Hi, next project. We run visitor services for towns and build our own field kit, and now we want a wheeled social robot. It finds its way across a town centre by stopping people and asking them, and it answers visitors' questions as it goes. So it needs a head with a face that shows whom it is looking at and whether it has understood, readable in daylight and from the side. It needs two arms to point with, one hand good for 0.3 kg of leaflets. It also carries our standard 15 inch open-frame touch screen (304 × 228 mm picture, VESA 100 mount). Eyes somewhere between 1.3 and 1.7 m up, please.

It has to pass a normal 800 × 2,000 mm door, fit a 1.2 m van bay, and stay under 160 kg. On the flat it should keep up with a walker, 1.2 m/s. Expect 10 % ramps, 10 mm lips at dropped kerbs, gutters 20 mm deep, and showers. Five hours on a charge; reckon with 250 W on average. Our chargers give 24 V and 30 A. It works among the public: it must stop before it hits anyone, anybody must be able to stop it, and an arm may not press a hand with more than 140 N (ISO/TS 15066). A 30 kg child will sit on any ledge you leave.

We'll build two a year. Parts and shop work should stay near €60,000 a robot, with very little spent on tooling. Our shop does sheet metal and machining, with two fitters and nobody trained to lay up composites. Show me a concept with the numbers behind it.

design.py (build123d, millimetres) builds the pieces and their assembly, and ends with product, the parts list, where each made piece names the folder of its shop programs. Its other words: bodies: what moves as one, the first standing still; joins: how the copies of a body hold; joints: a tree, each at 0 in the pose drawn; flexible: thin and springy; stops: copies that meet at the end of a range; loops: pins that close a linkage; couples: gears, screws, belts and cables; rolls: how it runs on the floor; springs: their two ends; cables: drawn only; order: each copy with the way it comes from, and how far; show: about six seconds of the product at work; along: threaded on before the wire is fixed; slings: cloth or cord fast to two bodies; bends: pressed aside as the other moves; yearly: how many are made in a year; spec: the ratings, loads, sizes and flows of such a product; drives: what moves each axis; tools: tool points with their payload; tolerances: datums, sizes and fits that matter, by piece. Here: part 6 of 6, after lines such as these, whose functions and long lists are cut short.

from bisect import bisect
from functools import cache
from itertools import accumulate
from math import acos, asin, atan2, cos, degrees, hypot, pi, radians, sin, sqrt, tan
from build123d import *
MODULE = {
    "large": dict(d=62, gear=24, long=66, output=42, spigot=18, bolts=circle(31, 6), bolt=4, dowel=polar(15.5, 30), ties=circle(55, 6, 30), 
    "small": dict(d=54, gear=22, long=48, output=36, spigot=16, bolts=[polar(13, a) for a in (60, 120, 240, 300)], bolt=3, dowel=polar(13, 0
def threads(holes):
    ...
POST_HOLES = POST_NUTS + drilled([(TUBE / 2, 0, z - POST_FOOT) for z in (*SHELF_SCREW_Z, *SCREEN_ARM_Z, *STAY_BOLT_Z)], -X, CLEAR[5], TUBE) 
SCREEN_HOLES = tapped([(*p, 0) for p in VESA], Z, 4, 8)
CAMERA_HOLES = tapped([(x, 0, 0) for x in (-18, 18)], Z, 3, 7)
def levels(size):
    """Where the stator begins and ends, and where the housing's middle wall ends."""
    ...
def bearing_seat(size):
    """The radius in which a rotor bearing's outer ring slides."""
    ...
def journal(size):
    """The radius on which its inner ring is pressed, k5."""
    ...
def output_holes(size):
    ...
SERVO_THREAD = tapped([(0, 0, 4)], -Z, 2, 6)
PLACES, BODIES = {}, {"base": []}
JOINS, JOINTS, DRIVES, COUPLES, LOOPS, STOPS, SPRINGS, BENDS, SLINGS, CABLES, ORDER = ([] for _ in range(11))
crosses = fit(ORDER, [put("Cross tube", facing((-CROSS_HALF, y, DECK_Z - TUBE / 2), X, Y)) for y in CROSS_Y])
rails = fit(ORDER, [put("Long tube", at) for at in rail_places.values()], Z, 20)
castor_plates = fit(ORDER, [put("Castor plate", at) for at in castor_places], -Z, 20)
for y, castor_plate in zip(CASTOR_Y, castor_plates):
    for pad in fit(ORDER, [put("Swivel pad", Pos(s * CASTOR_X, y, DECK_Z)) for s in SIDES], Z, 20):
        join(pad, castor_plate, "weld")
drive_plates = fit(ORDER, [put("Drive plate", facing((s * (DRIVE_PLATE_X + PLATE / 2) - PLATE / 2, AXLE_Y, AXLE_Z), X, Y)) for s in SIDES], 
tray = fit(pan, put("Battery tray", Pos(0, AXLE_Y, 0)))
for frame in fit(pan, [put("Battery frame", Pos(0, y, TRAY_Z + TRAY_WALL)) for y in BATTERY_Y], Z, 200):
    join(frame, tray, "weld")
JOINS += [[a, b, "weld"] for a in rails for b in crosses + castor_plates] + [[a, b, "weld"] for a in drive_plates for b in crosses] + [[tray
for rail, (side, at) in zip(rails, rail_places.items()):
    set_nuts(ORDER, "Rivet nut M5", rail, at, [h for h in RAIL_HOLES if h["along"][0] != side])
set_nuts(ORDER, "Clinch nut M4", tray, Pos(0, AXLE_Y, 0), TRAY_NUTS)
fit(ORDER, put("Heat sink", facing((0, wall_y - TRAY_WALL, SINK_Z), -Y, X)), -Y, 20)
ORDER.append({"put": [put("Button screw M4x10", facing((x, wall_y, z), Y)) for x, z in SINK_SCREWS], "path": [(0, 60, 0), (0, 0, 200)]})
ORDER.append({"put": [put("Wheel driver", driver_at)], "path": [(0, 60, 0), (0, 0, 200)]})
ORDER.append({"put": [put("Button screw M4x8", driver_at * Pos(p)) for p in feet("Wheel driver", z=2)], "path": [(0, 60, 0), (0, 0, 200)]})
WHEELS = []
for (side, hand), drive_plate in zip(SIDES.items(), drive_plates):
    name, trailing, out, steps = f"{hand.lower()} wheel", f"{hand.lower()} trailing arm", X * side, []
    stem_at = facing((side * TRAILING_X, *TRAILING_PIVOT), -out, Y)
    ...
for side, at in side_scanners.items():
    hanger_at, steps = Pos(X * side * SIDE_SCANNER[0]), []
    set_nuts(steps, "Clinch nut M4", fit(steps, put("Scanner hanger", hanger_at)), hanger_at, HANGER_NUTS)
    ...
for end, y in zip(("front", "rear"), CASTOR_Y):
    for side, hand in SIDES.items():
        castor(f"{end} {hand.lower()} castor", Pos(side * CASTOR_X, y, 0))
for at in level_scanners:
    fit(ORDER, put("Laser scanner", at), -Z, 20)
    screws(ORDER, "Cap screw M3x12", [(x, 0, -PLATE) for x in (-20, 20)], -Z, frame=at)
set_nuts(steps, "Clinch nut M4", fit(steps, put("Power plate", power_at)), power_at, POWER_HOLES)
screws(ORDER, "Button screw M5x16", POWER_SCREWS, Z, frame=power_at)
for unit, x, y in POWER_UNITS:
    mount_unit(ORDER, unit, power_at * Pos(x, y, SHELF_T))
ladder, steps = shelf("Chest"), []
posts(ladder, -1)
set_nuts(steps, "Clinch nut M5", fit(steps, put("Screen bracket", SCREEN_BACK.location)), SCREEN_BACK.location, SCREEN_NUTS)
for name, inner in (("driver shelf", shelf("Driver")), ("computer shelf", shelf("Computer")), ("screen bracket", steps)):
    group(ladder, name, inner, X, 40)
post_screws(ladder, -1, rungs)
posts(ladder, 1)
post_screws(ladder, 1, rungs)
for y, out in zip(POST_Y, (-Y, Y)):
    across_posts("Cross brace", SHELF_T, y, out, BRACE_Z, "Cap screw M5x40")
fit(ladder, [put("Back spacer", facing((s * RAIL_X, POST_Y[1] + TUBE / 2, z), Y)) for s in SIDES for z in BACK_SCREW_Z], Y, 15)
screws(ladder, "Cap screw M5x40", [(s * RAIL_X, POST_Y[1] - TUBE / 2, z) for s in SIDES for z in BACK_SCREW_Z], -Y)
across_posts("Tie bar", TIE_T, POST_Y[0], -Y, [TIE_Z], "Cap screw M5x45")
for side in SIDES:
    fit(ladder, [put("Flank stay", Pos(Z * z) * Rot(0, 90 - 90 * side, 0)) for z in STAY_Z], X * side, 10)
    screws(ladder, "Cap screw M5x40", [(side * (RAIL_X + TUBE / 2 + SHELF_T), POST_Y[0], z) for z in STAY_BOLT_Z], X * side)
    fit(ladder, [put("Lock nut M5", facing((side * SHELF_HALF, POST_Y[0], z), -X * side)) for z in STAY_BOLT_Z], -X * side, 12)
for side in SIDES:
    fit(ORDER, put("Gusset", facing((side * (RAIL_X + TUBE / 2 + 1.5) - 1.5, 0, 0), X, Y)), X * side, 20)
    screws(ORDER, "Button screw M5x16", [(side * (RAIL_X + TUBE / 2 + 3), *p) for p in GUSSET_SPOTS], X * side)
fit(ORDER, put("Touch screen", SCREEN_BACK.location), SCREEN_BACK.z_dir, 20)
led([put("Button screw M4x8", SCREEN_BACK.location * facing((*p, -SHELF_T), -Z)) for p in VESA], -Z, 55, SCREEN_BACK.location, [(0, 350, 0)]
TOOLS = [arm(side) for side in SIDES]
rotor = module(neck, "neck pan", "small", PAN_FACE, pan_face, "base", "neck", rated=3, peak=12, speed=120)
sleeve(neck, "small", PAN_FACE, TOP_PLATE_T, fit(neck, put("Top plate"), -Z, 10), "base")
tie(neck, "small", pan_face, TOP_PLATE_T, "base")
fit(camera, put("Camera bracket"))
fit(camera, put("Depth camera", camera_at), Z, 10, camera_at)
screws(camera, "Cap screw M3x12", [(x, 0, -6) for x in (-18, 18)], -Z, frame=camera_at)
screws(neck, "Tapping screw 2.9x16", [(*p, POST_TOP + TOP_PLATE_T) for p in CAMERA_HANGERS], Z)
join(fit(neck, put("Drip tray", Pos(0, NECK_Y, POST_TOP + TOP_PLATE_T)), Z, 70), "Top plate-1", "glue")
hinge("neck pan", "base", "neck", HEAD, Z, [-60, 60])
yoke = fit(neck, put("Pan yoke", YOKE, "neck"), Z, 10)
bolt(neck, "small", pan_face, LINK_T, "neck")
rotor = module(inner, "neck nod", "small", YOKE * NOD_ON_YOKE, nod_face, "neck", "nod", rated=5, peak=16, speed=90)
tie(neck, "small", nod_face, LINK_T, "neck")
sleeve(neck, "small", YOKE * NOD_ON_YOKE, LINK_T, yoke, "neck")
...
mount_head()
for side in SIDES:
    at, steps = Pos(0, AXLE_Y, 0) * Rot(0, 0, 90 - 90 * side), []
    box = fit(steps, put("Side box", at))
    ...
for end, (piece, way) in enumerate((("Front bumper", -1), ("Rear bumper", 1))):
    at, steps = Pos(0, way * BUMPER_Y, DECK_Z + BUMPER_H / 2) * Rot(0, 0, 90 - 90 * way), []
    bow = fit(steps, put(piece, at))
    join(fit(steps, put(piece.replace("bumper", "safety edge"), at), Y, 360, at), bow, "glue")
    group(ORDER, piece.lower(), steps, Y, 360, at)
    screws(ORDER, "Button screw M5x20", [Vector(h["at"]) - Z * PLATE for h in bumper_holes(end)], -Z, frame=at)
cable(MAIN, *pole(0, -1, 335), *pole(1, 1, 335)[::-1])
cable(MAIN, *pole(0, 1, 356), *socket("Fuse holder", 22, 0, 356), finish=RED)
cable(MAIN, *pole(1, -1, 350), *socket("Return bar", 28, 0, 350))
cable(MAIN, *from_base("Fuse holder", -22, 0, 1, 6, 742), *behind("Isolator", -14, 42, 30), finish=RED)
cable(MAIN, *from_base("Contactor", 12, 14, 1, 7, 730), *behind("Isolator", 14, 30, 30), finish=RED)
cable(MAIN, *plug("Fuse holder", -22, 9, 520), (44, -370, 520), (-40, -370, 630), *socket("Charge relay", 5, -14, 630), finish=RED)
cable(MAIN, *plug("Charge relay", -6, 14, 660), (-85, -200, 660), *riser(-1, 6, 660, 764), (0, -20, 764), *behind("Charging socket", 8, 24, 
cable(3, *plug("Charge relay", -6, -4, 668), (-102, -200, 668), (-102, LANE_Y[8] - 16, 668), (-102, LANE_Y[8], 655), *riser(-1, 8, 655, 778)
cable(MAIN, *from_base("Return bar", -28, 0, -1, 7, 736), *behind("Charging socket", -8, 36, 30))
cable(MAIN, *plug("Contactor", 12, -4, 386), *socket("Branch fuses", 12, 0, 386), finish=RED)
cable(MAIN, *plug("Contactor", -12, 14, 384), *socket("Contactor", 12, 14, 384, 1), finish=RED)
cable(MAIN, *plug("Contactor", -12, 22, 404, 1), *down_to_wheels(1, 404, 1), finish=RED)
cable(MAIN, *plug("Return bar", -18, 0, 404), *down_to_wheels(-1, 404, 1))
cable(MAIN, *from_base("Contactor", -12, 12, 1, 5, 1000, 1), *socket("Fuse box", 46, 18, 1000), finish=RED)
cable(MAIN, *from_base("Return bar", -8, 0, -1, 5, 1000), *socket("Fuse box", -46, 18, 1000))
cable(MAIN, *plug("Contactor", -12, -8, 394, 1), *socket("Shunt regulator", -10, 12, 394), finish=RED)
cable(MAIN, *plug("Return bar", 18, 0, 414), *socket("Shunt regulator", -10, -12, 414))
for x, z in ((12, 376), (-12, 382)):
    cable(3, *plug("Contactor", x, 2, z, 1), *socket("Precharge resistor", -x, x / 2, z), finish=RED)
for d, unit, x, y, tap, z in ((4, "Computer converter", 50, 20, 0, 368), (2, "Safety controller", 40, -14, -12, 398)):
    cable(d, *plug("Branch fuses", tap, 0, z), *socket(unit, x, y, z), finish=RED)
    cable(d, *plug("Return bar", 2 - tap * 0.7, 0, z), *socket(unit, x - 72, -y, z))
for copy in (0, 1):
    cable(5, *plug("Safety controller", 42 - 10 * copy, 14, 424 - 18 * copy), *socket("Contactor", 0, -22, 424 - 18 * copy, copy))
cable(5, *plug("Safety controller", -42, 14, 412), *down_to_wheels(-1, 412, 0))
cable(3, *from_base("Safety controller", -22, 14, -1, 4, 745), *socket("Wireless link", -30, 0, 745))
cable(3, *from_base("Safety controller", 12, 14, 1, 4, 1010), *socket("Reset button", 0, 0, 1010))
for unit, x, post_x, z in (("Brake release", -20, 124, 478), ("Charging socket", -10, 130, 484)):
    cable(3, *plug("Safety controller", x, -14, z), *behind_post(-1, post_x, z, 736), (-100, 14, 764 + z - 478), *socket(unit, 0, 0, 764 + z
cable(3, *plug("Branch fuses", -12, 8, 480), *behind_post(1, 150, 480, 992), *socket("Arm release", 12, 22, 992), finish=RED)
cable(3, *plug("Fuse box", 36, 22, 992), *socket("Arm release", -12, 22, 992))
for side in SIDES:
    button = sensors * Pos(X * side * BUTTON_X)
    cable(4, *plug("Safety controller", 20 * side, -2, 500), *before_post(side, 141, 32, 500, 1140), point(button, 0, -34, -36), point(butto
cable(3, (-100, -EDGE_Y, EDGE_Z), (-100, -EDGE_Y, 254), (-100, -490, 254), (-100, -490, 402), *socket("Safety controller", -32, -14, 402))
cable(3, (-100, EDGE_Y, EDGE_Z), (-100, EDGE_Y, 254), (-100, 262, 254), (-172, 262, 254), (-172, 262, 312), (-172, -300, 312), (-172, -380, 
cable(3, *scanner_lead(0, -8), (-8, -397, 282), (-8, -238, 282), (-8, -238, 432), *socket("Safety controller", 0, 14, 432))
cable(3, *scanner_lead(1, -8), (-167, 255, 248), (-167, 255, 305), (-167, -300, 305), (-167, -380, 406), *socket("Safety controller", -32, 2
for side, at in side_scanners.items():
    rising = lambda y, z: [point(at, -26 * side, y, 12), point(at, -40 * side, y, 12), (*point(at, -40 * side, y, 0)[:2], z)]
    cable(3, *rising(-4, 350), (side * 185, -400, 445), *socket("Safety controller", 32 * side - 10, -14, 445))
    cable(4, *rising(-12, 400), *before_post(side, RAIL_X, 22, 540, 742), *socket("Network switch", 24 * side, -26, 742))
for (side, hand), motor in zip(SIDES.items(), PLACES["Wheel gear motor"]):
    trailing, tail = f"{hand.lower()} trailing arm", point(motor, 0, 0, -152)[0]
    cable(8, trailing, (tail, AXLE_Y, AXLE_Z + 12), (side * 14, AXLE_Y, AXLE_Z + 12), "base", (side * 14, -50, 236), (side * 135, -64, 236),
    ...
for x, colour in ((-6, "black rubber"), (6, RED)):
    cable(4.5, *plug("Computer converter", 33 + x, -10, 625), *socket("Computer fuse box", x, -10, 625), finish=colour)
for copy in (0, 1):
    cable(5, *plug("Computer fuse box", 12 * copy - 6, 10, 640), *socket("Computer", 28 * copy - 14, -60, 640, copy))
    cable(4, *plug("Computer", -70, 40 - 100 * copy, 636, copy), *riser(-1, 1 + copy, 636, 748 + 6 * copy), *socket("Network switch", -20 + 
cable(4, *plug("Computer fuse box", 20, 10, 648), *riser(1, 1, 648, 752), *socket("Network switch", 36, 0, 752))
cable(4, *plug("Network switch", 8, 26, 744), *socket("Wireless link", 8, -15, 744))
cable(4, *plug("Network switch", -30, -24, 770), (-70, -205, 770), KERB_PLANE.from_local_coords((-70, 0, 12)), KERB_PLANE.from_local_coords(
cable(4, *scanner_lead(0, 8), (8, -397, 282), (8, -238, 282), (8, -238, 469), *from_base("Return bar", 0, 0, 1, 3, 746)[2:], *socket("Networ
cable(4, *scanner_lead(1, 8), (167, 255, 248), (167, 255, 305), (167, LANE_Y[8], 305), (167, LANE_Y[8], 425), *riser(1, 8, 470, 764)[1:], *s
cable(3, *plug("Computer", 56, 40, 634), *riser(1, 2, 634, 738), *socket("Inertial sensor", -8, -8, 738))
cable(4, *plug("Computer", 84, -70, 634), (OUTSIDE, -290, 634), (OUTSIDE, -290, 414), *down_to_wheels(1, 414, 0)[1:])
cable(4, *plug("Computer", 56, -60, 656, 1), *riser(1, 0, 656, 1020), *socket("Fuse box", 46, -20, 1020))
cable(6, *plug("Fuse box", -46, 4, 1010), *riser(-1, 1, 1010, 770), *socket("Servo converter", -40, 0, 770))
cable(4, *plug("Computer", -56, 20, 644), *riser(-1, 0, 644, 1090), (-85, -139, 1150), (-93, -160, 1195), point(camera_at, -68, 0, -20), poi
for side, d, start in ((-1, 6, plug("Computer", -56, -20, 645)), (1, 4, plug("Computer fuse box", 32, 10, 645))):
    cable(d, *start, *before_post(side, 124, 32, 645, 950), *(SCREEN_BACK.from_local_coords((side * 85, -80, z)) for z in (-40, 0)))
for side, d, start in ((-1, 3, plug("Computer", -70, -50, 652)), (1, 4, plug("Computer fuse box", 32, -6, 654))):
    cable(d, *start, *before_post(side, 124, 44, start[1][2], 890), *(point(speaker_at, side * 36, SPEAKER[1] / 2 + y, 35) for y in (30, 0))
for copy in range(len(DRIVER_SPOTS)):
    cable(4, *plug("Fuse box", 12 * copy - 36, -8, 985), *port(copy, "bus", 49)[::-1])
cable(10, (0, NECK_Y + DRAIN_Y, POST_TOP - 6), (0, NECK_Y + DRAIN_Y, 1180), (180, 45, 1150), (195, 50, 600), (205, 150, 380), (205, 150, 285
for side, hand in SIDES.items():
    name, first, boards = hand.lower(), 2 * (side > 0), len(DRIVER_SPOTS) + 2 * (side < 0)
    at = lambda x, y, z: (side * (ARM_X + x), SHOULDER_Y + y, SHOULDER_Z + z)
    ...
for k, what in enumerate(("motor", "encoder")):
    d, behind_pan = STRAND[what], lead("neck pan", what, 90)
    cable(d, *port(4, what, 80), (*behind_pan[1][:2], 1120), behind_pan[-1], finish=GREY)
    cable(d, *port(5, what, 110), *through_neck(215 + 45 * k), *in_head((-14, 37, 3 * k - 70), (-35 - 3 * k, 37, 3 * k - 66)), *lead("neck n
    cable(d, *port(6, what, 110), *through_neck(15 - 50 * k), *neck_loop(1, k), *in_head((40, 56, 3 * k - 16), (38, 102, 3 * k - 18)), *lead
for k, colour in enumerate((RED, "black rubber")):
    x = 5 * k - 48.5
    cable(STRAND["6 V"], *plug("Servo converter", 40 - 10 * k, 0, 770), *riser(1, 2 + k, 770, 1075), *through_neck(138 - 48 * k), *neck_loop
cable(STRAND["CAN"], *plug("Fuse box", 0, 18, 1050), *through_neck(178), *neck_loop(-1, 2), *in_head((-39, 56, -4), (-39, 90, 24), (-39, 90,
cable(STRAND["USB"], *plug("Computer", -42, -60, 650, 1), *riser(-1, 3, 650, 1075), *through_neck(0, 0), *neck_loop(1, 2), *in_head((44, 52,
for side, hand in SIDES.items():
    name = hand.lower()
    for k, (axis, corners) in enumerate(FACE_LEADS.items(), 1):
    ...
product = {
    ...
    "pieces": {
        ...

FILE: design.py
        "Shunt regulator": {"bought": "shunt regulator 30 V with braking resistor, 400 W for 5 s", "finish": "aluminium", "grams": 150},
        "Return bar": {"bought": "covered bus bar 150 A, six studs", "finish": "black plastic", "grams": 120},
        "Computer converter": {"bought": "DC converter 24 V to 12 V 20 A", "finish": "aluminium", "grams": 480},
        "Torso post": {"folder": "torso_post", "material": "aluminium 6063-T6", "finish": "aluminium", "threads": threads(POST_HOLES)},
        "Gusset": {"folder": "gusset", "material": "aluminium 5052-H32", "finish": "aluminium"},
        "Cross brace": {"folder": "cross_brace", "material": "aluminium 5052-H32", "finish": "aluminium"},
        "Cap screw M5x40": {"bought": "ISO4762 M5x40", "finish": "stainless steel"},
        "Lock nut M5": {"bought": "ISO7040 M5", "finish": "stainless steel"},
        "Chest shelf": {"folder": "chest_shelf", "material": "aluminium 5052-H32", "finish": "aluminium"},
        "Loudspeaker": {"bought": "splash-proof boxed loudspeaker with amplifier 12 V 10 W and USB audio input", "finish": "black plastic", "grams": 210},
        "Network switch": {"bought": "Ethernet switch, 8 ports with fused passive PoE, 12 V 3 W", "finish": "dark grey paint", "grams": 220},
        "Wireless link": {"bought": "wireless link with radio stop receiver, 12 V 4 W", "finish": "black plastic", "grams": 160},
        "Servo converter": {"bought": "DC converter 24 V to 6 V 25 A, current-limited", "finish": "aluminium", "grams": 420},
        "Inertial sensor": {"bought": "inertial sensor, USB 5 V", "finish": "orange paint", "grams": 50},
        "Brake release": {"bought": "key-operated pull lock with two Bowden cables and a switch with two NC contacts 24 V, IP65; the key comes out only with the brakes on", "finish": "red plastic", "grams": 220},
        "Foam washer": {"bought": "self-adhesive closed-cell EPDM foam washer 22 x 36 x 5", "finish": "black rubber", "material": "foam", "grams": 0.5},
        "Cable comb": {"folder": "cable_comb", "material": "ASA", "finish": "black plastic"},
        "Tapping screw 2.9x9.5": {"bought": "TAPPING 2.9x9.5", "finish": "stainless steel"},
        "Driver shelf": {"folder": "driver_shelf", "material": "aluminium 5052-H32", "finish": "aluminium"},
        "Fuse box": {"bought": "blade fuse box 32 V, ten ways, with ground bus and CAN splitter", "finish": "black plastic", "grams": 210},
        "Reset button": {"bought": "push button 22 mm in its box, 24 V 3 A, IP65", "finish": "blue plastic", "grams": 70},
        "Arm release": {"bought": "guarded push button 22 mm, IP65, in a box with two 24 V relays of four changeover contacts each", "finish": "yellow plastic", "grams": 130},
        "Battery": {"bought": "LiFePO4 battery 12.8 V 60 Ah, 80 A, with protection board and thermistor, terminal caps and strap", "finish": "dark grey plastic", "material": "ABS", "grams": 8000},
        "Battery bar": {"folder": "battery_bar", "material": "mild steel S235", "finish": "zinc steel"},
        "Battery pad": {"bought": "self-adhesive rubber strip 200 x 30 x 2.4", "finish": "black rubber", "material": "rubber EPDM", "grams": 17},
        "Computer shelf": {"folder": "computer_shelf", "material": "aluminium 5052-H32", "finish": "aluminium"},
        "Computer": {"bought": "fanless computer 12 V 55 W with CAN", "finish": "dark grey paint", "grams": 2100},
        "Computer fuse box": {"bought": "blade fuse box 32 V, six ways, with ground bus; 7.5, 7.5, 3, 3 and 2 A fuses", "finish": "black plastic", "grams": 130},
        "Charge relay": {"bought": "relay 24 V 40 A with its own 30 A blade fuse", "finish": "black plastic", "grams": 60},
        "Board spacer": {"bought": "nylon spacer 3.2 x 6 x 6", "finish": "white plastic", "material": "PA6", "grams": 0.2},
        "Joint driver board": {"folder": "joint_driver_board", "material": "FR4", "finish": "green"},
        "Scanner bracket": {"folder": "scanner_bracket", "material": "aluminium 5052-H32", "finish": "aluminium"},
        "Cap screw M3x8": {"bought": "ISO4762 M3x8", "finish": "stainless steel"},
        "Screen bracket": {"folder": "screen_bracket", "material": "aluminium 5052-H32", "finish": "aluminium"},
        "Touch screen": {"bought": "open-frame touch screen 15 inch 4:3, 12 V 18 W, VESA 100", "finish": "#55575f plastic", "grams": 2900, "threads": threads(SCREEN_HOLES)},
        "Back spacer": {"folder": "back_spacer", "material": "aluminium 6061-T6", "finish": "aluminium"},
        "Tie bar": {"folder": "tie_bar", "material": "aluminium 6061-T6", "finish": "aluminium"},
        "Flank stay": {"folder": "flank_stay", "material": "aluminium 5052-H32", "finish": "aluminium"},
        "Cap screw M5x45": {"bought": "ISO4762 M5x45", "finish": "stainless steel"},
        "Large gear case": {"bought": "strain wave gear unit size 17, 100:1, hollow, with crossed roller bearing and lip seal", "finish": "steel", "material": "alloy steel 42CrMo4", "grams": 200},
        "Large gear output": {"bought": "strain wave gear unit size 17, 100:1, hollow, with crossed roller bearing and lip seal", "finish": "steel", "material": "alloy steel 42CrMo4", "grams": 110, "threads": threads(output_holes("large"))},
        "Large guide tube": {"folder": "large_guide_tube", "material": "aluminium 6061-T6", "finish": "aluminium"},
        "Large wave washer": {"bought": "bore-clinging bearing preload wave washer for a 26 mm seat, 0.25 thick", "finish": "blackened steel", "material": "spring steel", "grams": 0.2, "flexible": True},
        "Bearing 6803 inner ring": {"bought": "BEARING 6803"},
        "Bearing 6803 outer ring": {"bought": "BEARING 6803"},
        "Bearing 6802 inner ring": {"bought": "BEARING 6802"},
        "Bearing 6802 outer ring": {"bought": "BEARING 6802"},
        "Large rotor shaft": {"folder": "large_rotor_shaft", "material": "stainless steel 303", "finish": "stainless steel"},
        "Large rotor": {"bought": "frameless brushless motor 48 x 16, 24 V 30 W, 0.29 N m at 1.7 A, 0.43 N m peak at 2.5 A", "finish": "steel", "material": "steel C45", "grams": 35},
        "Large wave generator": {"bought": "strain wave gear unit size 17, 100:1, hollow, with crossed roller bearing and lip seal", "finish": "steel", "material": "alloy steel 42CrMo4", "grams": 50},
        "Large joint housing": {"folder": "large_joint_housing", "material": "aluminium 6061-T6", "finish": "black anodised aluminium"},
        "Large stator": {"bought": "frameless brushless motor 48 x 16, 24 V 30 W, 0.29 N m at 1.7 A, 0.43 N m peak at 2.5 A", "finish": "copper", "material": "electrical steel M270-35A", "grams": 75},
        "Cap screw M3x25": {"bought": "ISO4762 M3x25", "finish": "stainless steel"},
        "Brake": {"bought": "spring-applied brake 24 V 4 W, 0.3 N m", "finish": "blackened steel", "material": "steel C45", "grams": 85},
        "Brake hub": {"bought": "spring-applied brake 24 V 4 W, 0.3 N m", "finish": "steel", "material": "steel C45", "grams": 20},
        "Large encoder": {"bought": "hollow dual absolute encoder 48 for motor and output, 3.3 V, SPI", "finish": "green", "material": "FR4", "grams": 8},
        "Large encoder ring": {"bought": "hollow dual absolute encoder 48 for motor and output, 3.3 V, SPI", "finish": "blackened steel", "material": "steel C45", "grams": 3.5},
        "Large encoder output ring": {"bought": "hollow dual absolute encoder 48 for motor and output, 3.3 V, SPI", "finish": "blackened steel", "material": "steel C45", "grams": 5},
        "Set screw M3x6": {"bought": "ISO4026 M3x6", "finish": "stainless steel"},
        "Left shoulder plate": {"folder": "left_shoulder_plate", "material": "aluminium 6061-T6", "finish": "aluminium"},
        "Cable sleeve": {"bought": "silicone sleeve 6.5 x 8 x 6", "finish": "black rubber", "material": "silicone", "grams": 0.1},
        "Countersunk screw M3x16": {"bought": "ISO10642 M3x16", "finish": "stainless steel"},
        "Button screw M5x20": {"bought": "ISO7380 M5x20", "finish": "stainless steel"},
        "Pitch bracket": {"folder": "pitch_bracket", "material": "aluminium 6061-T6", "finish": "black anodised aluminium"},
        "Countersunk screw M4x12": {"bought": "ISO10642 M4x12", "finish": "stainless steel"},
        "Small gear case": {"bought": "strain wave gear unit size 14, 100:1, hollow, with crossed roller bearing and lip seal", "finish": "blackened steel", "material": "alloy steel 42CrMo4", "grams": 150},
        "Small gear output": {"bought": "strain wave gear unit size 14, 100:1, hollow, with crossed roller bearing and lip seal", "finish": "steel", "material": "alloy steel 42CrMo4", "grams": 80, "threads": threads(output_holes("small"))},
        "Small guide tube": {"folder": "small_guide_tube", "material": "aluminium 6061-T6", "finish": "aluminium"},
        "Small wave washer": {"bought": "bore-clinging bearing preload wave washer for a 24 mm seat, 0.25 thick", "finish": "blackened steel", "material": "spring steel", "grams": 0.2, "flexible": True},
        "Small rotor shaft": {"folder": "small_rotor_shaft", "material": "stainless steel 303", "finish": "stainless steel"},
        "Small rotor": {"bought": "frameless brushless motor 38 x 12, 24 V 20 W, 0.11 N m at 1.2 A, 0.23 N m peak at 2.5 A", "finish": "steel", "material": "steel C45", "grams": 15},
        "Small wave generator": {"bought": "strain wave gear unit size 14, 100:1, hollow, with crossed roller bearing and lip seal", "finish": "steel", "material": "alloy steel 42CrMo4", "grams": 35},
        "Small joint housing": {"folder": "small_joint_housing", "material": "aluminium 6061-T6", "finish": "black anodised aluminium"},
        "Small stator": {"bought": "frameless brushless motor 38 x 12, 24 V 20 W, 0.11 N m at 1.2 A, 0.23 N m peak at 2.5 A", "finish": "copper", "material": "electrical steel M270-35A", "grams": 40},
        "Small encoder": {"bought": "hollow dual absolute encoder 38 for motor and output, 3.3 V, SPI", "finish": "green", "material": "FR4", "grams": 5},
        "Small encoder ring": {"bought": "hollow dual absolute encoder 38 for motor and output, 3.3 V, SPI", "finish": "blackened steel", "material": "steel C45", "grams": 2},
        "Small encoder output ring": {"bought": "hollow dual absolute encoder 38 for motor and output, 3.3 V, SPI", "finish": "blackened steel", "material": "steel C45", "grams": 3},
        "Roll link": {"folder": "roll_link", "material": "aluminium 6061-T6", "finish": "black anodised aluminium"},
        "Countersunk screw M3x12": {"bought": "ISO10642 M3x12", "finish": "stainless steel"},
        "Twist flange": {"folder": "twist_flange", "material": "aluminium 6061-T6", "finish": "black anodised aluminium"},
        "Left upper arm bone": {"folder": "left_upper_arm_bone", "material": "aluminium 7075-T6", "finish": "aluminium"},
        "Left shoulder inner cover": {"folder": "left_shoulder_inner_cover", "material": "resin", "finish": "#e4ddb8 paint"},
        "Left shoulder outer cover": {"folder": "left_shoulder_outer_cover", "material": "resin", "finish": "#e4ddb8 paint"},
        "Left upper arm inner cover": {"folder": "left_upper_arm_inner_cover", "material": "resin", "finish": "#e4ddb8 paint"},
        "Left upper arm outer cover": {"folder": "left_upper_arm_outer_cover", "material": "resin", "finish": "#e4ddb8 paint"},
        "Tapping screw 2.9x16": {"bought": "TAPPING 2.9x16", "finish": "stainless steel"},
        "Left forearm bone": {"folder": "left_forearm_bone", "material": "structural steel S355", "finish": "zinc steel"},
        "Hand": {"folder": "hand", "material": "resin", "finish": "#b9b8ac paint"},
        "Tapping screw 2.9x13": {"bought": "TAPPING 2.9x13", "finish": "stainless steel"},
        "Countersunk screw M3x10": {"bought": "ISO10642 M3x10", "finish": "stainless steel"},
        "Left forearm inner cover": {"folder": "left_forearm_inner_cover", "material": "resin", "finish": "#e4ddb8 paint"},
        "Left forearm outer cover": {"folder": "left_forearm_outer_cover", "material": "resin", "finish": "#e4ddb8 paint"},
        "Left elbow gaiter": {"folder": "left_elbow_gaiter", "material": "fabric", "finish": "#e4ddb8 fabric"},
        "Left elbow gaiter back": {"folder": "left_elbow_gaiter_back", "material": "fabric", "finish": "#e4ddb8 fabric"},
        "Shoulder cap": {"folder": "shoulder_cap", "material": "resin", "finish": "white paint"},
        "Right shoulder plate": {"folder": "right_shoulder_plate", "material": "aluminium 6061-T6", "finish": "aluminium"},
        "Right upper arm bone": {"folder": "right_upper_arm_bone", "material": "aluminium 7075-T6", "finish": "aluminium"},
        "Right shoulder inner cover": {"folder": "right_shoulder_inner_cover", "material": "resin", "finish": "#e4ddb8 paint"},
        "Right shoulder outer cover": {"folder": "right_shoulder_outer_cover", "material": "resin", "finish": "#e4ddb8 paint"},
        "Right upper arm inner cover": {"folder": "right_upper_arm_inner_cover", "material": "resin", "finish": "#e4ddb8 paint"},
        "Right upper arm outer cover": {"folder": "right_upper_arm_outer_cover", "material": "resin", "finish": "#e4ddb8 paint"},
        "Right forearm bone": {"folder": "right_forearm_bone", "material": "structural steel S355", "finish": "zinc steel"},
        "Right forearm inner cover": {"folder": "right_forearm_inner_cover", "material": "resin", "finish": "#e4ddb8 paint"},
        "Right forearm outer cover": {"folder": "right_forearm_outer_cover", "material": "resin", "finish": "#e4ddb8 paint"},
        "Right elbow gaiter": {"folder": "right_elbow_gaiter", "material": "fabric", "finish": "#e4ddb8 fabric"},
        "Right elbow gaiter back": {"folder": "right_elbow_gaiter_back", "material": "fabric", "finish": "#e4ddb8 fabric"},
        "Top plate": {"folder": "top_plate", "material": "aluminium 6061-T6", "finish": "black anodised aluminium"},
        "Camera bracket": {"folder": "camera_bracket", "material": "resin", "finish": "black plastic"},
        "Depth camera": {"bought": "depth camera, USB 5 V 2.5 W", "finish": "black plastic", "grams": 170, "threads": threads(CAMERA_HOLES)},
        "Drip tray": {"folder": "drip_tray", "material": "resin", "finish": "black plastic"},
        "Pan yoke": {"folder": "pan_yoke", "material": "aluminium 6061-T6", "finish": "black anodised aluminium"},
        "Cap screw M4x16": {"bought": "ISO4762 M4x16", "finish": "stainless steel"},
        "Nod link": {"folder": "nod_link", "material": "aluminium 6061-T6", "finish": "black anodised aluminium"},
        "Head plate": {"folder": "head_plate", "material": "structural steel S355", "finish": "black paint"},
        "Grommet": {"bought": "rubber cable bush for a 12 mm hole", "finish": "black rubber", "material": "rubber EPDM", "grams": 0.4},
        "Head hub": {"bought": "USB hub 5 V with stereo microphone input", "finish": "black plastic", "grams": 18},
        "Servo board": {"folder": "servo_board", "material": "FR4", "finish": "green"},
        "Left eye frame": {"folder": "left_eye_frame", "material": "resin", "finish": "black plastic"},
        "Post bush": {"bought": "plain bush 4 x 6 x 8", "finish": "bronze", "material": "sintered bronze", "grams": 0.9},
        "Micro servo": {"bought": "micro servo 6 V 0.2 N m, metal gears, 20T spline, potentiometer, lead from its base", "finish": "black plastic", "grams": 12},
        "Micro servo output": {"bought": "micro servo 6 V 0.2 N m, metal gears, 20T spline, potentiometer, lead from its base", "finish": "brass", "grams": 2, "threads": threads(SERVO_THREAD)},
        "Tapping screw 2.2x6.5": {"bought": "TAPPING 2.2x6.5", "finish": "stainless steel"},
        "Left eye carrier": {"folder": "left_eye_carrier", "material": "resin", "finish": "black plastic"},
        "Eyeball": {"folder": "eyeball", "material": "resin", "finish": "white paint"},
        "Eye camera": {"bought": "bullet camera 14 mm with domed lens, USB 5 V", "finish": "#16242c plastic", "grams": 9},
        "Cap screw M2x6": {"bought": "ISO4762 M2x6", "finish": "stainless steel"},
        "Left lower lid": {"folder": "left_lower_lid", "material": "resin", "finish": "#c9cdcf paint"},
        "Lid bush": {"bought": "plain bush 4 x 6 x 6", "finish": "bronze", "material": "sintered bronze", "grams": 0.7},
        "Left upper lid": {"folder": "left_upper_lid", "material": "resin", "finish": "#c9cdcf paint"},
        "Eye axle screw": {"bought": "low-head shoulder screw 4 x 22, M2.5, thread-forming", "finish": "steel", "material": "stainless steel 304", "grams": 3, "threads": [{"male": True, "d": 2.5, "pitch": -0.45, "from": (0, 0, 0), "to": (0, 0, -5)}]},
        "Crank": {"folder": "crank", "material": "resin", "finish": "grey plastic"},
        "Push rod": {"folder": "push_rod", "material": "stainless steel 304", "finish": "stainless steel"},
        "Rod screw": {"bought": "low-head shoulder screw 3 x 1.8, M2, thread-forming", "finish": "brass", "material": "brass C360", "grams": 0.4, "threads": [{"male": True, "d": 2, "pitch": -0.4, "from": (0, 0, 0), "to": (0, 0, -4.8)}]},
        "Left brow carrier": {"folder": "left_brow_carrier", "material": "resin", "finish": "black plastic"},
        "Brow stem": {"folder": "brow_stem", "material": "resin", "finish": "dark grey plastic"},
        "Ear hub": {"folder": "ear_hub", "material": "resin", "finish": "#1583dc paint"},
        "Microphone": {"bought": "electret microphone 6 mm in a rubber boot, 3 V", "finish": "black plastic", "grams": 0.4},
        "Tapping screw 2.2x13": {"bought": "TAPPING 2.2x13", "finish": "stainless steel"},
        "Ear stem": {"folder": "ear_stem", "material": "resin", "finish": "#1583dc paint"},
        "Right eye frame": {"folder": "right_eye_frame", "material": "resin", "finish": "black plastic"},
        "Right eye carrier": {"folder": "right_eye_carrier", "material": "resin", "finish": "black plastic"},
        "Right lower lid": {"folder": "right_lower_lid", "material": "resin", "finish": "#c9cdcf paint"},
        "Right upper lid": {"folder": "right_upper_lid", "material": "resin", "finish": "#c9cdcf paint"},
        "Right brow carrier": {"folder": "right_brow_carrier", "material": "resin", "finish": "black plastic"},
        "Mouth frame": {"folder": "mouth_frame", "material": "resin", "finish": "black plastic"},
        "Strong servo": {"bought": "coreless micro servo 6 V 0.8 N m, metal gears, 20T spline, potentiometer, lead from its base", "finish": "red paint", "grams": 20},
        "Strong servo output": {"bought": "coreless micro servo 6 V 0.8 N m, metal gears, 20T spline, potentiometer, lead from its base", "finish": "steel", "grams": 2, "threads": threads(SERVO_THREAD)},
        "Upper lip crank": {"folder": "upper_lip_crank", "material": "resin", "finish": "dark grey plastic"},
        "Jaw frame": {"folder": "jaw_frame", "material": "resin", "finish": "black plastic"},
        "Lower lip crank": {"folder": "lower_lip_crank", "material": "resin", "finish": "dark grey plastic"},
        "Chin": {"folder": "chin", "material": "resin", "finish": "white paint"},
        "Jaw sleeve": {"bought": "brass spacer 3.1 x 5 x 5", "finish": "brass", "material": "brass C360", "grams": 0.5},
        "Bearing 623 inner ring": {"bought": "BEARING 623"},
        "Bearing 623 outer ring": {"bought": "BEARING 623"},
        "Back shell": {"folder": "back_shell", "material": "ASA", "finish": "white paint"},
        "Gutter": {"folder": "gutter", "material": "aluminium 5052-H32", "finish": "aluminium"},
        "Seam seal": {"bought": "self-adhesive closed-cell EPDM foam tape 3 x 1.5, 200 long", "finish": "black rubber", "material": "foam", "grams": 0.1},
        "Flank seal": {"bought": "self-adhesive closed-cell EPDM foam tape 3 x 1.5, 540 long", "finish": "black rubber", "material": "foam", "grams": 0.3},
        "Door frame": {"folder": "door_frame", "material": "ABS", "finish": "white plastic"},
        "Door gasket": {"bought": "self-adhesive closed-cell EPDM foam tape 5 x 2, 590 long", "finish": "black rubber", "material": "foam", "grams": 0.7},
        "Fuse door": {"folder": "fuse_door", "material": "aluminium 5052-H32", "finish": "white paint"},
        "Button screw M3x12": {"bought": "ISO7380 M3x12", "finish": "stainless steel"},
        "Button screw M5x12": {"bought": "ISO7380 M5x12", "finish": "stainless steel"},
        "Rear body": {"folder": "rear_body", "material": "ASA", "finish": "white paint"},
        "Front deck rib": {"folder": "front_deck_rib", "material": "ABS", "finish": "white plastic"},
        "Rear deck rib": {"folder": "rear_deck_rib", "material": "ABS", "finish": "white plastic"},
        "Hem block": {"folder": "hem_block", "material": "ASA", "finish": "black plastic"},
        "Waist lap": {"folder": "waist_lap", "material": "ASA", "finish": "white plastic"},
        "Insert M5": {"bought": "INSERT M5x8"},
        "Left fender": {"folder": "left_fender", "material": "ASA", "finish": "#0f62c4 paint"},
        "Right fender": {"folder": "right_fender", "material": "ASA", "finish": "#0f62c4 paint"},
        "Cap screw M5x16": {"bought": "ISO4762 M5x16", "finish": "stainless steel"},
        "Front body": {"folder": "front_body", "material": "ASA", "finish": "white paint"},
        "Panel frame": {"folder": "panel_frame", "material": "ABS", "finish": "#0f62c4 paint"},
        "Insert M3": {"bought": "INSERT M3x4"},
        "Chest block": {"folder": "chest_block", "material": "ASA", "finish": "black plastic"},
        "Shoulder block": {"folder": "shoulder_block", "material": "ASA", "finish": "black plastic"},
        "Seam rib": {"folder": "seam_rib", "material": "ABS", "finish": "white plastic"},
        "Front panel": {"folder": "front_panel", "material": "ABS", "finish": "white paint"},
        "Screen bezel": {"folder": "screen_bezel", "material": "resin", "finish": "white paint"},
        "Screen gasket": {"bought": "self-adhesive closed-cell EPDM foam tape 6 x 5, 1100 long", "finish": "black rubber", "material": "foam", "grams": 4},
        "Recess liner": {"folder": "recess_liner", "material": "resin", "finish": "white paint"},
        "Sensor window": {"folder": "sensor_window", "material": "acrylic", "finish": "#202226 plastic"},
        "Sensor surround": {"folder": "sensor_surround", "material": "ABS", "finish": "white paint"},
        "Scanner window": {"folder": "scanner_window", "material": "acrylic", "finish": "#8e948e plastic"},
        "Stop button": {"bought": "emergency stop button 22 mm, mushroom 24, two NC contacts 24 V 3 A", "finish": "#e2582a plastic", "material": "PA6", "grams": 22, "threads": [{"male": True, "d": 22, "pitch": 1.5, "from": (0, 0, 0), "to": (0, 0, -20)}]},
        "Stop button contacts": {"bought": "emergency stop button 22 mm, mushroom 24, two NC contacts 24 V 3 A", "finish": "black plastic", "material": "PA6", "grams": 35, "threads": [{"male": False, "d": 22, "pitch": 1.5, "from": (0, 0, 0), "to": (0, 0, -19)}]},
        "Cap screw M5x12": {"bought": "ISO4762 M5x12", "finish": "stainless steel"},
        "Hatch": {"folder": "hatch", "material": "aluminium 5052-H32", "finish": "white paint"},
        "Hatch gasket": {"bought": "self-adhesive closed-cell EPDM foam tape 5 x 2, 980 long", "finish": "black rubber", "material": "foam", "grams": 1.2},
        "Hatch hook": {"folder": "hatch_hook", "material": "ASA", "finish": "black plastic"},
        "Stop washer": {"bought": "self-adhesive nylon washer 3.2 x 7 x 1.4", "finish": "white plastic", "material": "PA6", "grams": 0.05},
        "Button screw M3x8": {"bought": "ISO7380 M3x8", "finish": "stainless steel"},
        "Face": {"folder": "face", "material": "resin", "finish": "white paint"},
        "Skull cap": {"folder": "skull_cap", "material": "resin", "finish": "#1668c8 paint"},
        "Left brow": {"folder": "left_brow", "material": "silicone", "finish": "#1c7fd0 rubber"},
        "Left ear": {"folder": "left_ear", "material": "silicone", "finish": "#1c8fe6 rubber"},
        "Right brow": {"folder": "right_brow", "material": "silicone", "finish": "#1c7fd0 rubber"},
        "Right ear": {"folder": "right_ear", "material": "silicone", "finish": "#1c8fe6 rubber"},
        "Upper lip": {"folder": "upper_lip", "material": "silicone", "finish": "#1c96dc rubber"},
        "Lower lip": {"folder": "lower_lip", "material": "silicone", "finish": "#1c96dc rubber"},
        "Side box": {"folder": "side_box", "material": "aluminium 5052-H32", "finish": "white paint"},
        "Clinch nut M5": {"bought": "CLINCH M5"},
        "Side rail": {"folder": "side_rail", "material": "rubber EPDM", "finish": "#34383a rubber"},
        "Button screw M5x10": {"bought": "ISO7380 M5x10", "finish": "stainless steel"},
        "Front bumper": {"folder": "front_bumper", "material": "mild steel S235", "finish": "black paint"},
        "Front safety edge": {"bought": "self-adhesive hollow safety edge 25 x 20, D section, with switching strip, end caps and end resistor, 24 V, 1360 long", "finish": "black rubber", "material": "rubber EPDM", "grams": 310},
        "Rear bumper": {"folder": "rear_bumper", "material": "mild steel S235", "finish": "black paint"},
        "Rear safety edge": {"bought": "self-adhesive hollow safety edge 25 x 20, D section, with switching strip, end caps and end resistor, 24 V, 1300 long", "finish": "black rubber", "material": "rubber EPDM", "grams": 295},
    },
    "bodies": BODIES,
    "joins": JOINS,
    "joints": JOINTS,
    "stops": STOPS,
    "loops": LOOPS,
    "couples": COUPLES,
    "springs": SPRINGS,
    "bends": BENDS,
    "slings": SLINGS,
    "drives": DRIVES,
    "tools": TOOLS,
    "rolls": {"along": [0, -1, 0], "wheels": WHEELS},

    # 24 V, 60 A: two 12.8 V 60 Ah batteries in series give 1540 Wh, of which 5 h at 250 W take 81 %; their boards cut off when flat. Fuse, isolator and return bar,
    #   feed and return each a single core of 10 mm2. Isolator, socket, brake release, reset and arm release are on the back. The main, branch, charging and computer fuses
    #   lie behind the hatch; those of arms, neck and face behind the door in the back.
    # Charging, 30 A: from the main fuse through the charge relay with its 30 A fuse. The charger's pilot closes the relay, so that the socket is dead without a plug.
    #   The socket's switch goes to the safety controller, which gives the wheels no torque while a plug is in.
    # 24 V drives, 50 A: through two contactors in series to the wheel driver and the fuse box. The second closes 0.5 s after the first, when the precharge resistor
    #   across it (5 A) has filled the drivers' capacitors. The shunt regulator takes what the motors feed back.
    # Emergency stop: both buttons, the radio stop and the safety edges of both bumpers go to the safety controller (branch fuse 2 A).
    #   It drops both contactors, and on a cable of its own the wheel driver's torque and the wheel brakes' supply; the shoulder brakes close as their drivers die.
    #   It starts again only on the reset button, and only if both mirror contacts show the contactors open.
    # Brake release: it takes a key, and both contacts of its switch lie in the emergency stop's chain. With the brakes lifted the robot can be pushed, but neither reset nor driven.
    # Protective stop: the fields of the four level scanners, front, rear and one along each flank, take only the wheel driver's torque and the wheel brakes' supply.
    #   The contactors stay in, so that face, neck and arms work on, and the robot drives on by itself 2 s after the field is clear. The computer slows it before a field is reached.
    #   The safety controller reads each wheel's encoder on a cable of its own, and chooses the fields by speed and turn. The brakes give 1.85 m/s2, after 0.1 s, and 100 are added:
    #   780 past the bumper at 1.41 m/s, 220 at 0.5 m/s, and a circle of R 800 about the axle in a turn on the spot at up to 40 degrees a second.
    #   At rest, and while no point of the bumper moves faster than 0.1 m/s, the fields are muted, so that people can come up to the screen. There the safety edges guard:
    #   3 to switch, 5 in 50 ms and 3 to brake take 11 of their 14.5.
    # 12 V, 20 A: the computer converter (branch fuse 15 A) feeds the computer fuse box, with a way each for the computers, screen, loudspeaker and switch;
    #   the scanners and the wireless link have their power from fused ports of the switch.
    # 6 V, 25 A: the servo converter (10 A in the fuse box) feeds the servo board through the neck; all servos stalled take 5 x 2 + 16 x 0.7 = 21 A, and each has a resettable fuse.
    # Wheels: a motor cable of 3 x 2.5 mm2 and one for brake and encoder each, to the wheel driver, which is on CAN.
    # Shoulder pitch and roll, neck pan, nod and lean: one 2.5 A driver each on the driver shelf (5 A in the fuse box), and a strand each for motor, encoder and,
    #   in the shoulders, brake. The other joints have no brake; their output encoder gives the angle after a stop.
    # Arm twist and elbow: one driver each in the upper arm, fed with 24 V (5 A in the fuse box) and CAN through the three guide tubes.
    # Force: each arm driver measures its current and limits it, both ways, to what weight, load and friction take in that pose, plus a margin; at the limit it backs off.
    #   Shoulders: 0.25 A, at most 4.3 N m, or 123 N at 35 from the axis, where the gap to the torso begins. Twist and elbow: 0.3 A, at most 2.8 N m, or 90 N at the hub's rim.
    #   ISO/TS 15066 allows a hand 140 N.
    # Arm release: the four shoulder brakes' strands pass through it. While its button is held it takes them off their drivers and lifts them from a branch fuse (2 A)
    #   ahead of the contactors, so that after a stop an arm can be moved by hand.
    # Face: 21 flat three-core leads of 0.14 mm2 to the servo board. Eye cameras and microphones: the head hub, and USB through the neck.
    # Depth camera, inertial sensor and loudspeaker: USB to the first computer. There are no fans.
    "cables": CABLES,
    "order": ORDER,
    "show": [
        {"move": {"roll": 500, "neck pan": 25, "left eye pan": 20, "right eye pan": 20}, "seconds": 1.4},
        {"move": {"neck nod": 8, "left upper lid": 25, "right upper lid": 25, "left lower lid": 12, "right lower lid": 12, "left brow lift": 14, "right brow lift": 14, "jaw": 13, "upper lip left corner": 25, "upper lip right corner": 25,
                  "lower lip left corner": 25, "lower lip right corner": 25, "left ear turn": 40, "right ear turn": 40, "right shoulder pitch": 45, "right shoulder roll": 25, "right elbow": 100}, "seconds": 1.2},
        {"move": {"jaw": 0, "neck nod": 0, "neck lean": 15, "left brow tilt": 15, "right brow tilt": 15, "right arm twist": -40, "left ear raise": 30, "right ear raise": 30, "left eye tilt": -10, "right eye tilt": -10}, "seconds": 0.9},
        {"move": {"neck lean": 0, "neck pan": 50, "left shoulder pitch": 85, "left shoulder roll": 50, "left elbow": 20, "left arm twist": 30, "right arm twist": 0, "right elbow": 0, "right shoulder pitch": 0}, "seconds": 1.4},
        {"move": {"roll": 1000, "neck pan": 0, "left eye pan": 0, "right eye pan": 0, "left shoulder pitch": 0, "left shoulder roll": 0, "left elbow": 0, "left arm twist": 0, "right shoulder roll": 0}, "seconds": 1.4}],
    # The bearing seats are drawn with their interference or play, and held about that size.
    "tolerances": {
        "Castor hub": {"datums": [(0, 30, 16), (15.99, 0, 11)], "features": [{"at": (15.99, 0, z), "size": "JS7", "position": 0.03, "ra": 1.6} for z in (-11, 11)]},
        "Swivel housing": {"datums": [(40, 0, 8), (23.49, 0, 7)], "features": [{"at": (23.49, 0, z), "size": "JS7", "position": 0.03, "ra": 1.6} for z in (7, 29)]},
        "Swivel stem": {"datums": [(20, 0, 0), (9.99, 0, 30)], "features": [{"at": (9.99, 0, 30), "size": "js7", "ra": 0.8}]},
        **{f"{size.title()} joint housing": {"features": [{"at": (0, bearing_seat(size), levels(size)[1] - 3), "size": "JS6", "position": 0.02, "ra": 1.6}]} for size in MODULE},
        **{f"{size.title()} rotor shaft": {"features": [{"at": (0, journal(size), z), "size": "js5", "ra": 0.8} for z in (-10, levels(size)[1] - 3)]} for size in MODULE}},
    "spec": {"size": [720, 1075, 1660], "grams": 135000, "volts": 24, "watts": 250, "run_hours": 5, "use": "outdoor", "mates": [["Screen bracket-1", "VESA 100"]]},
}
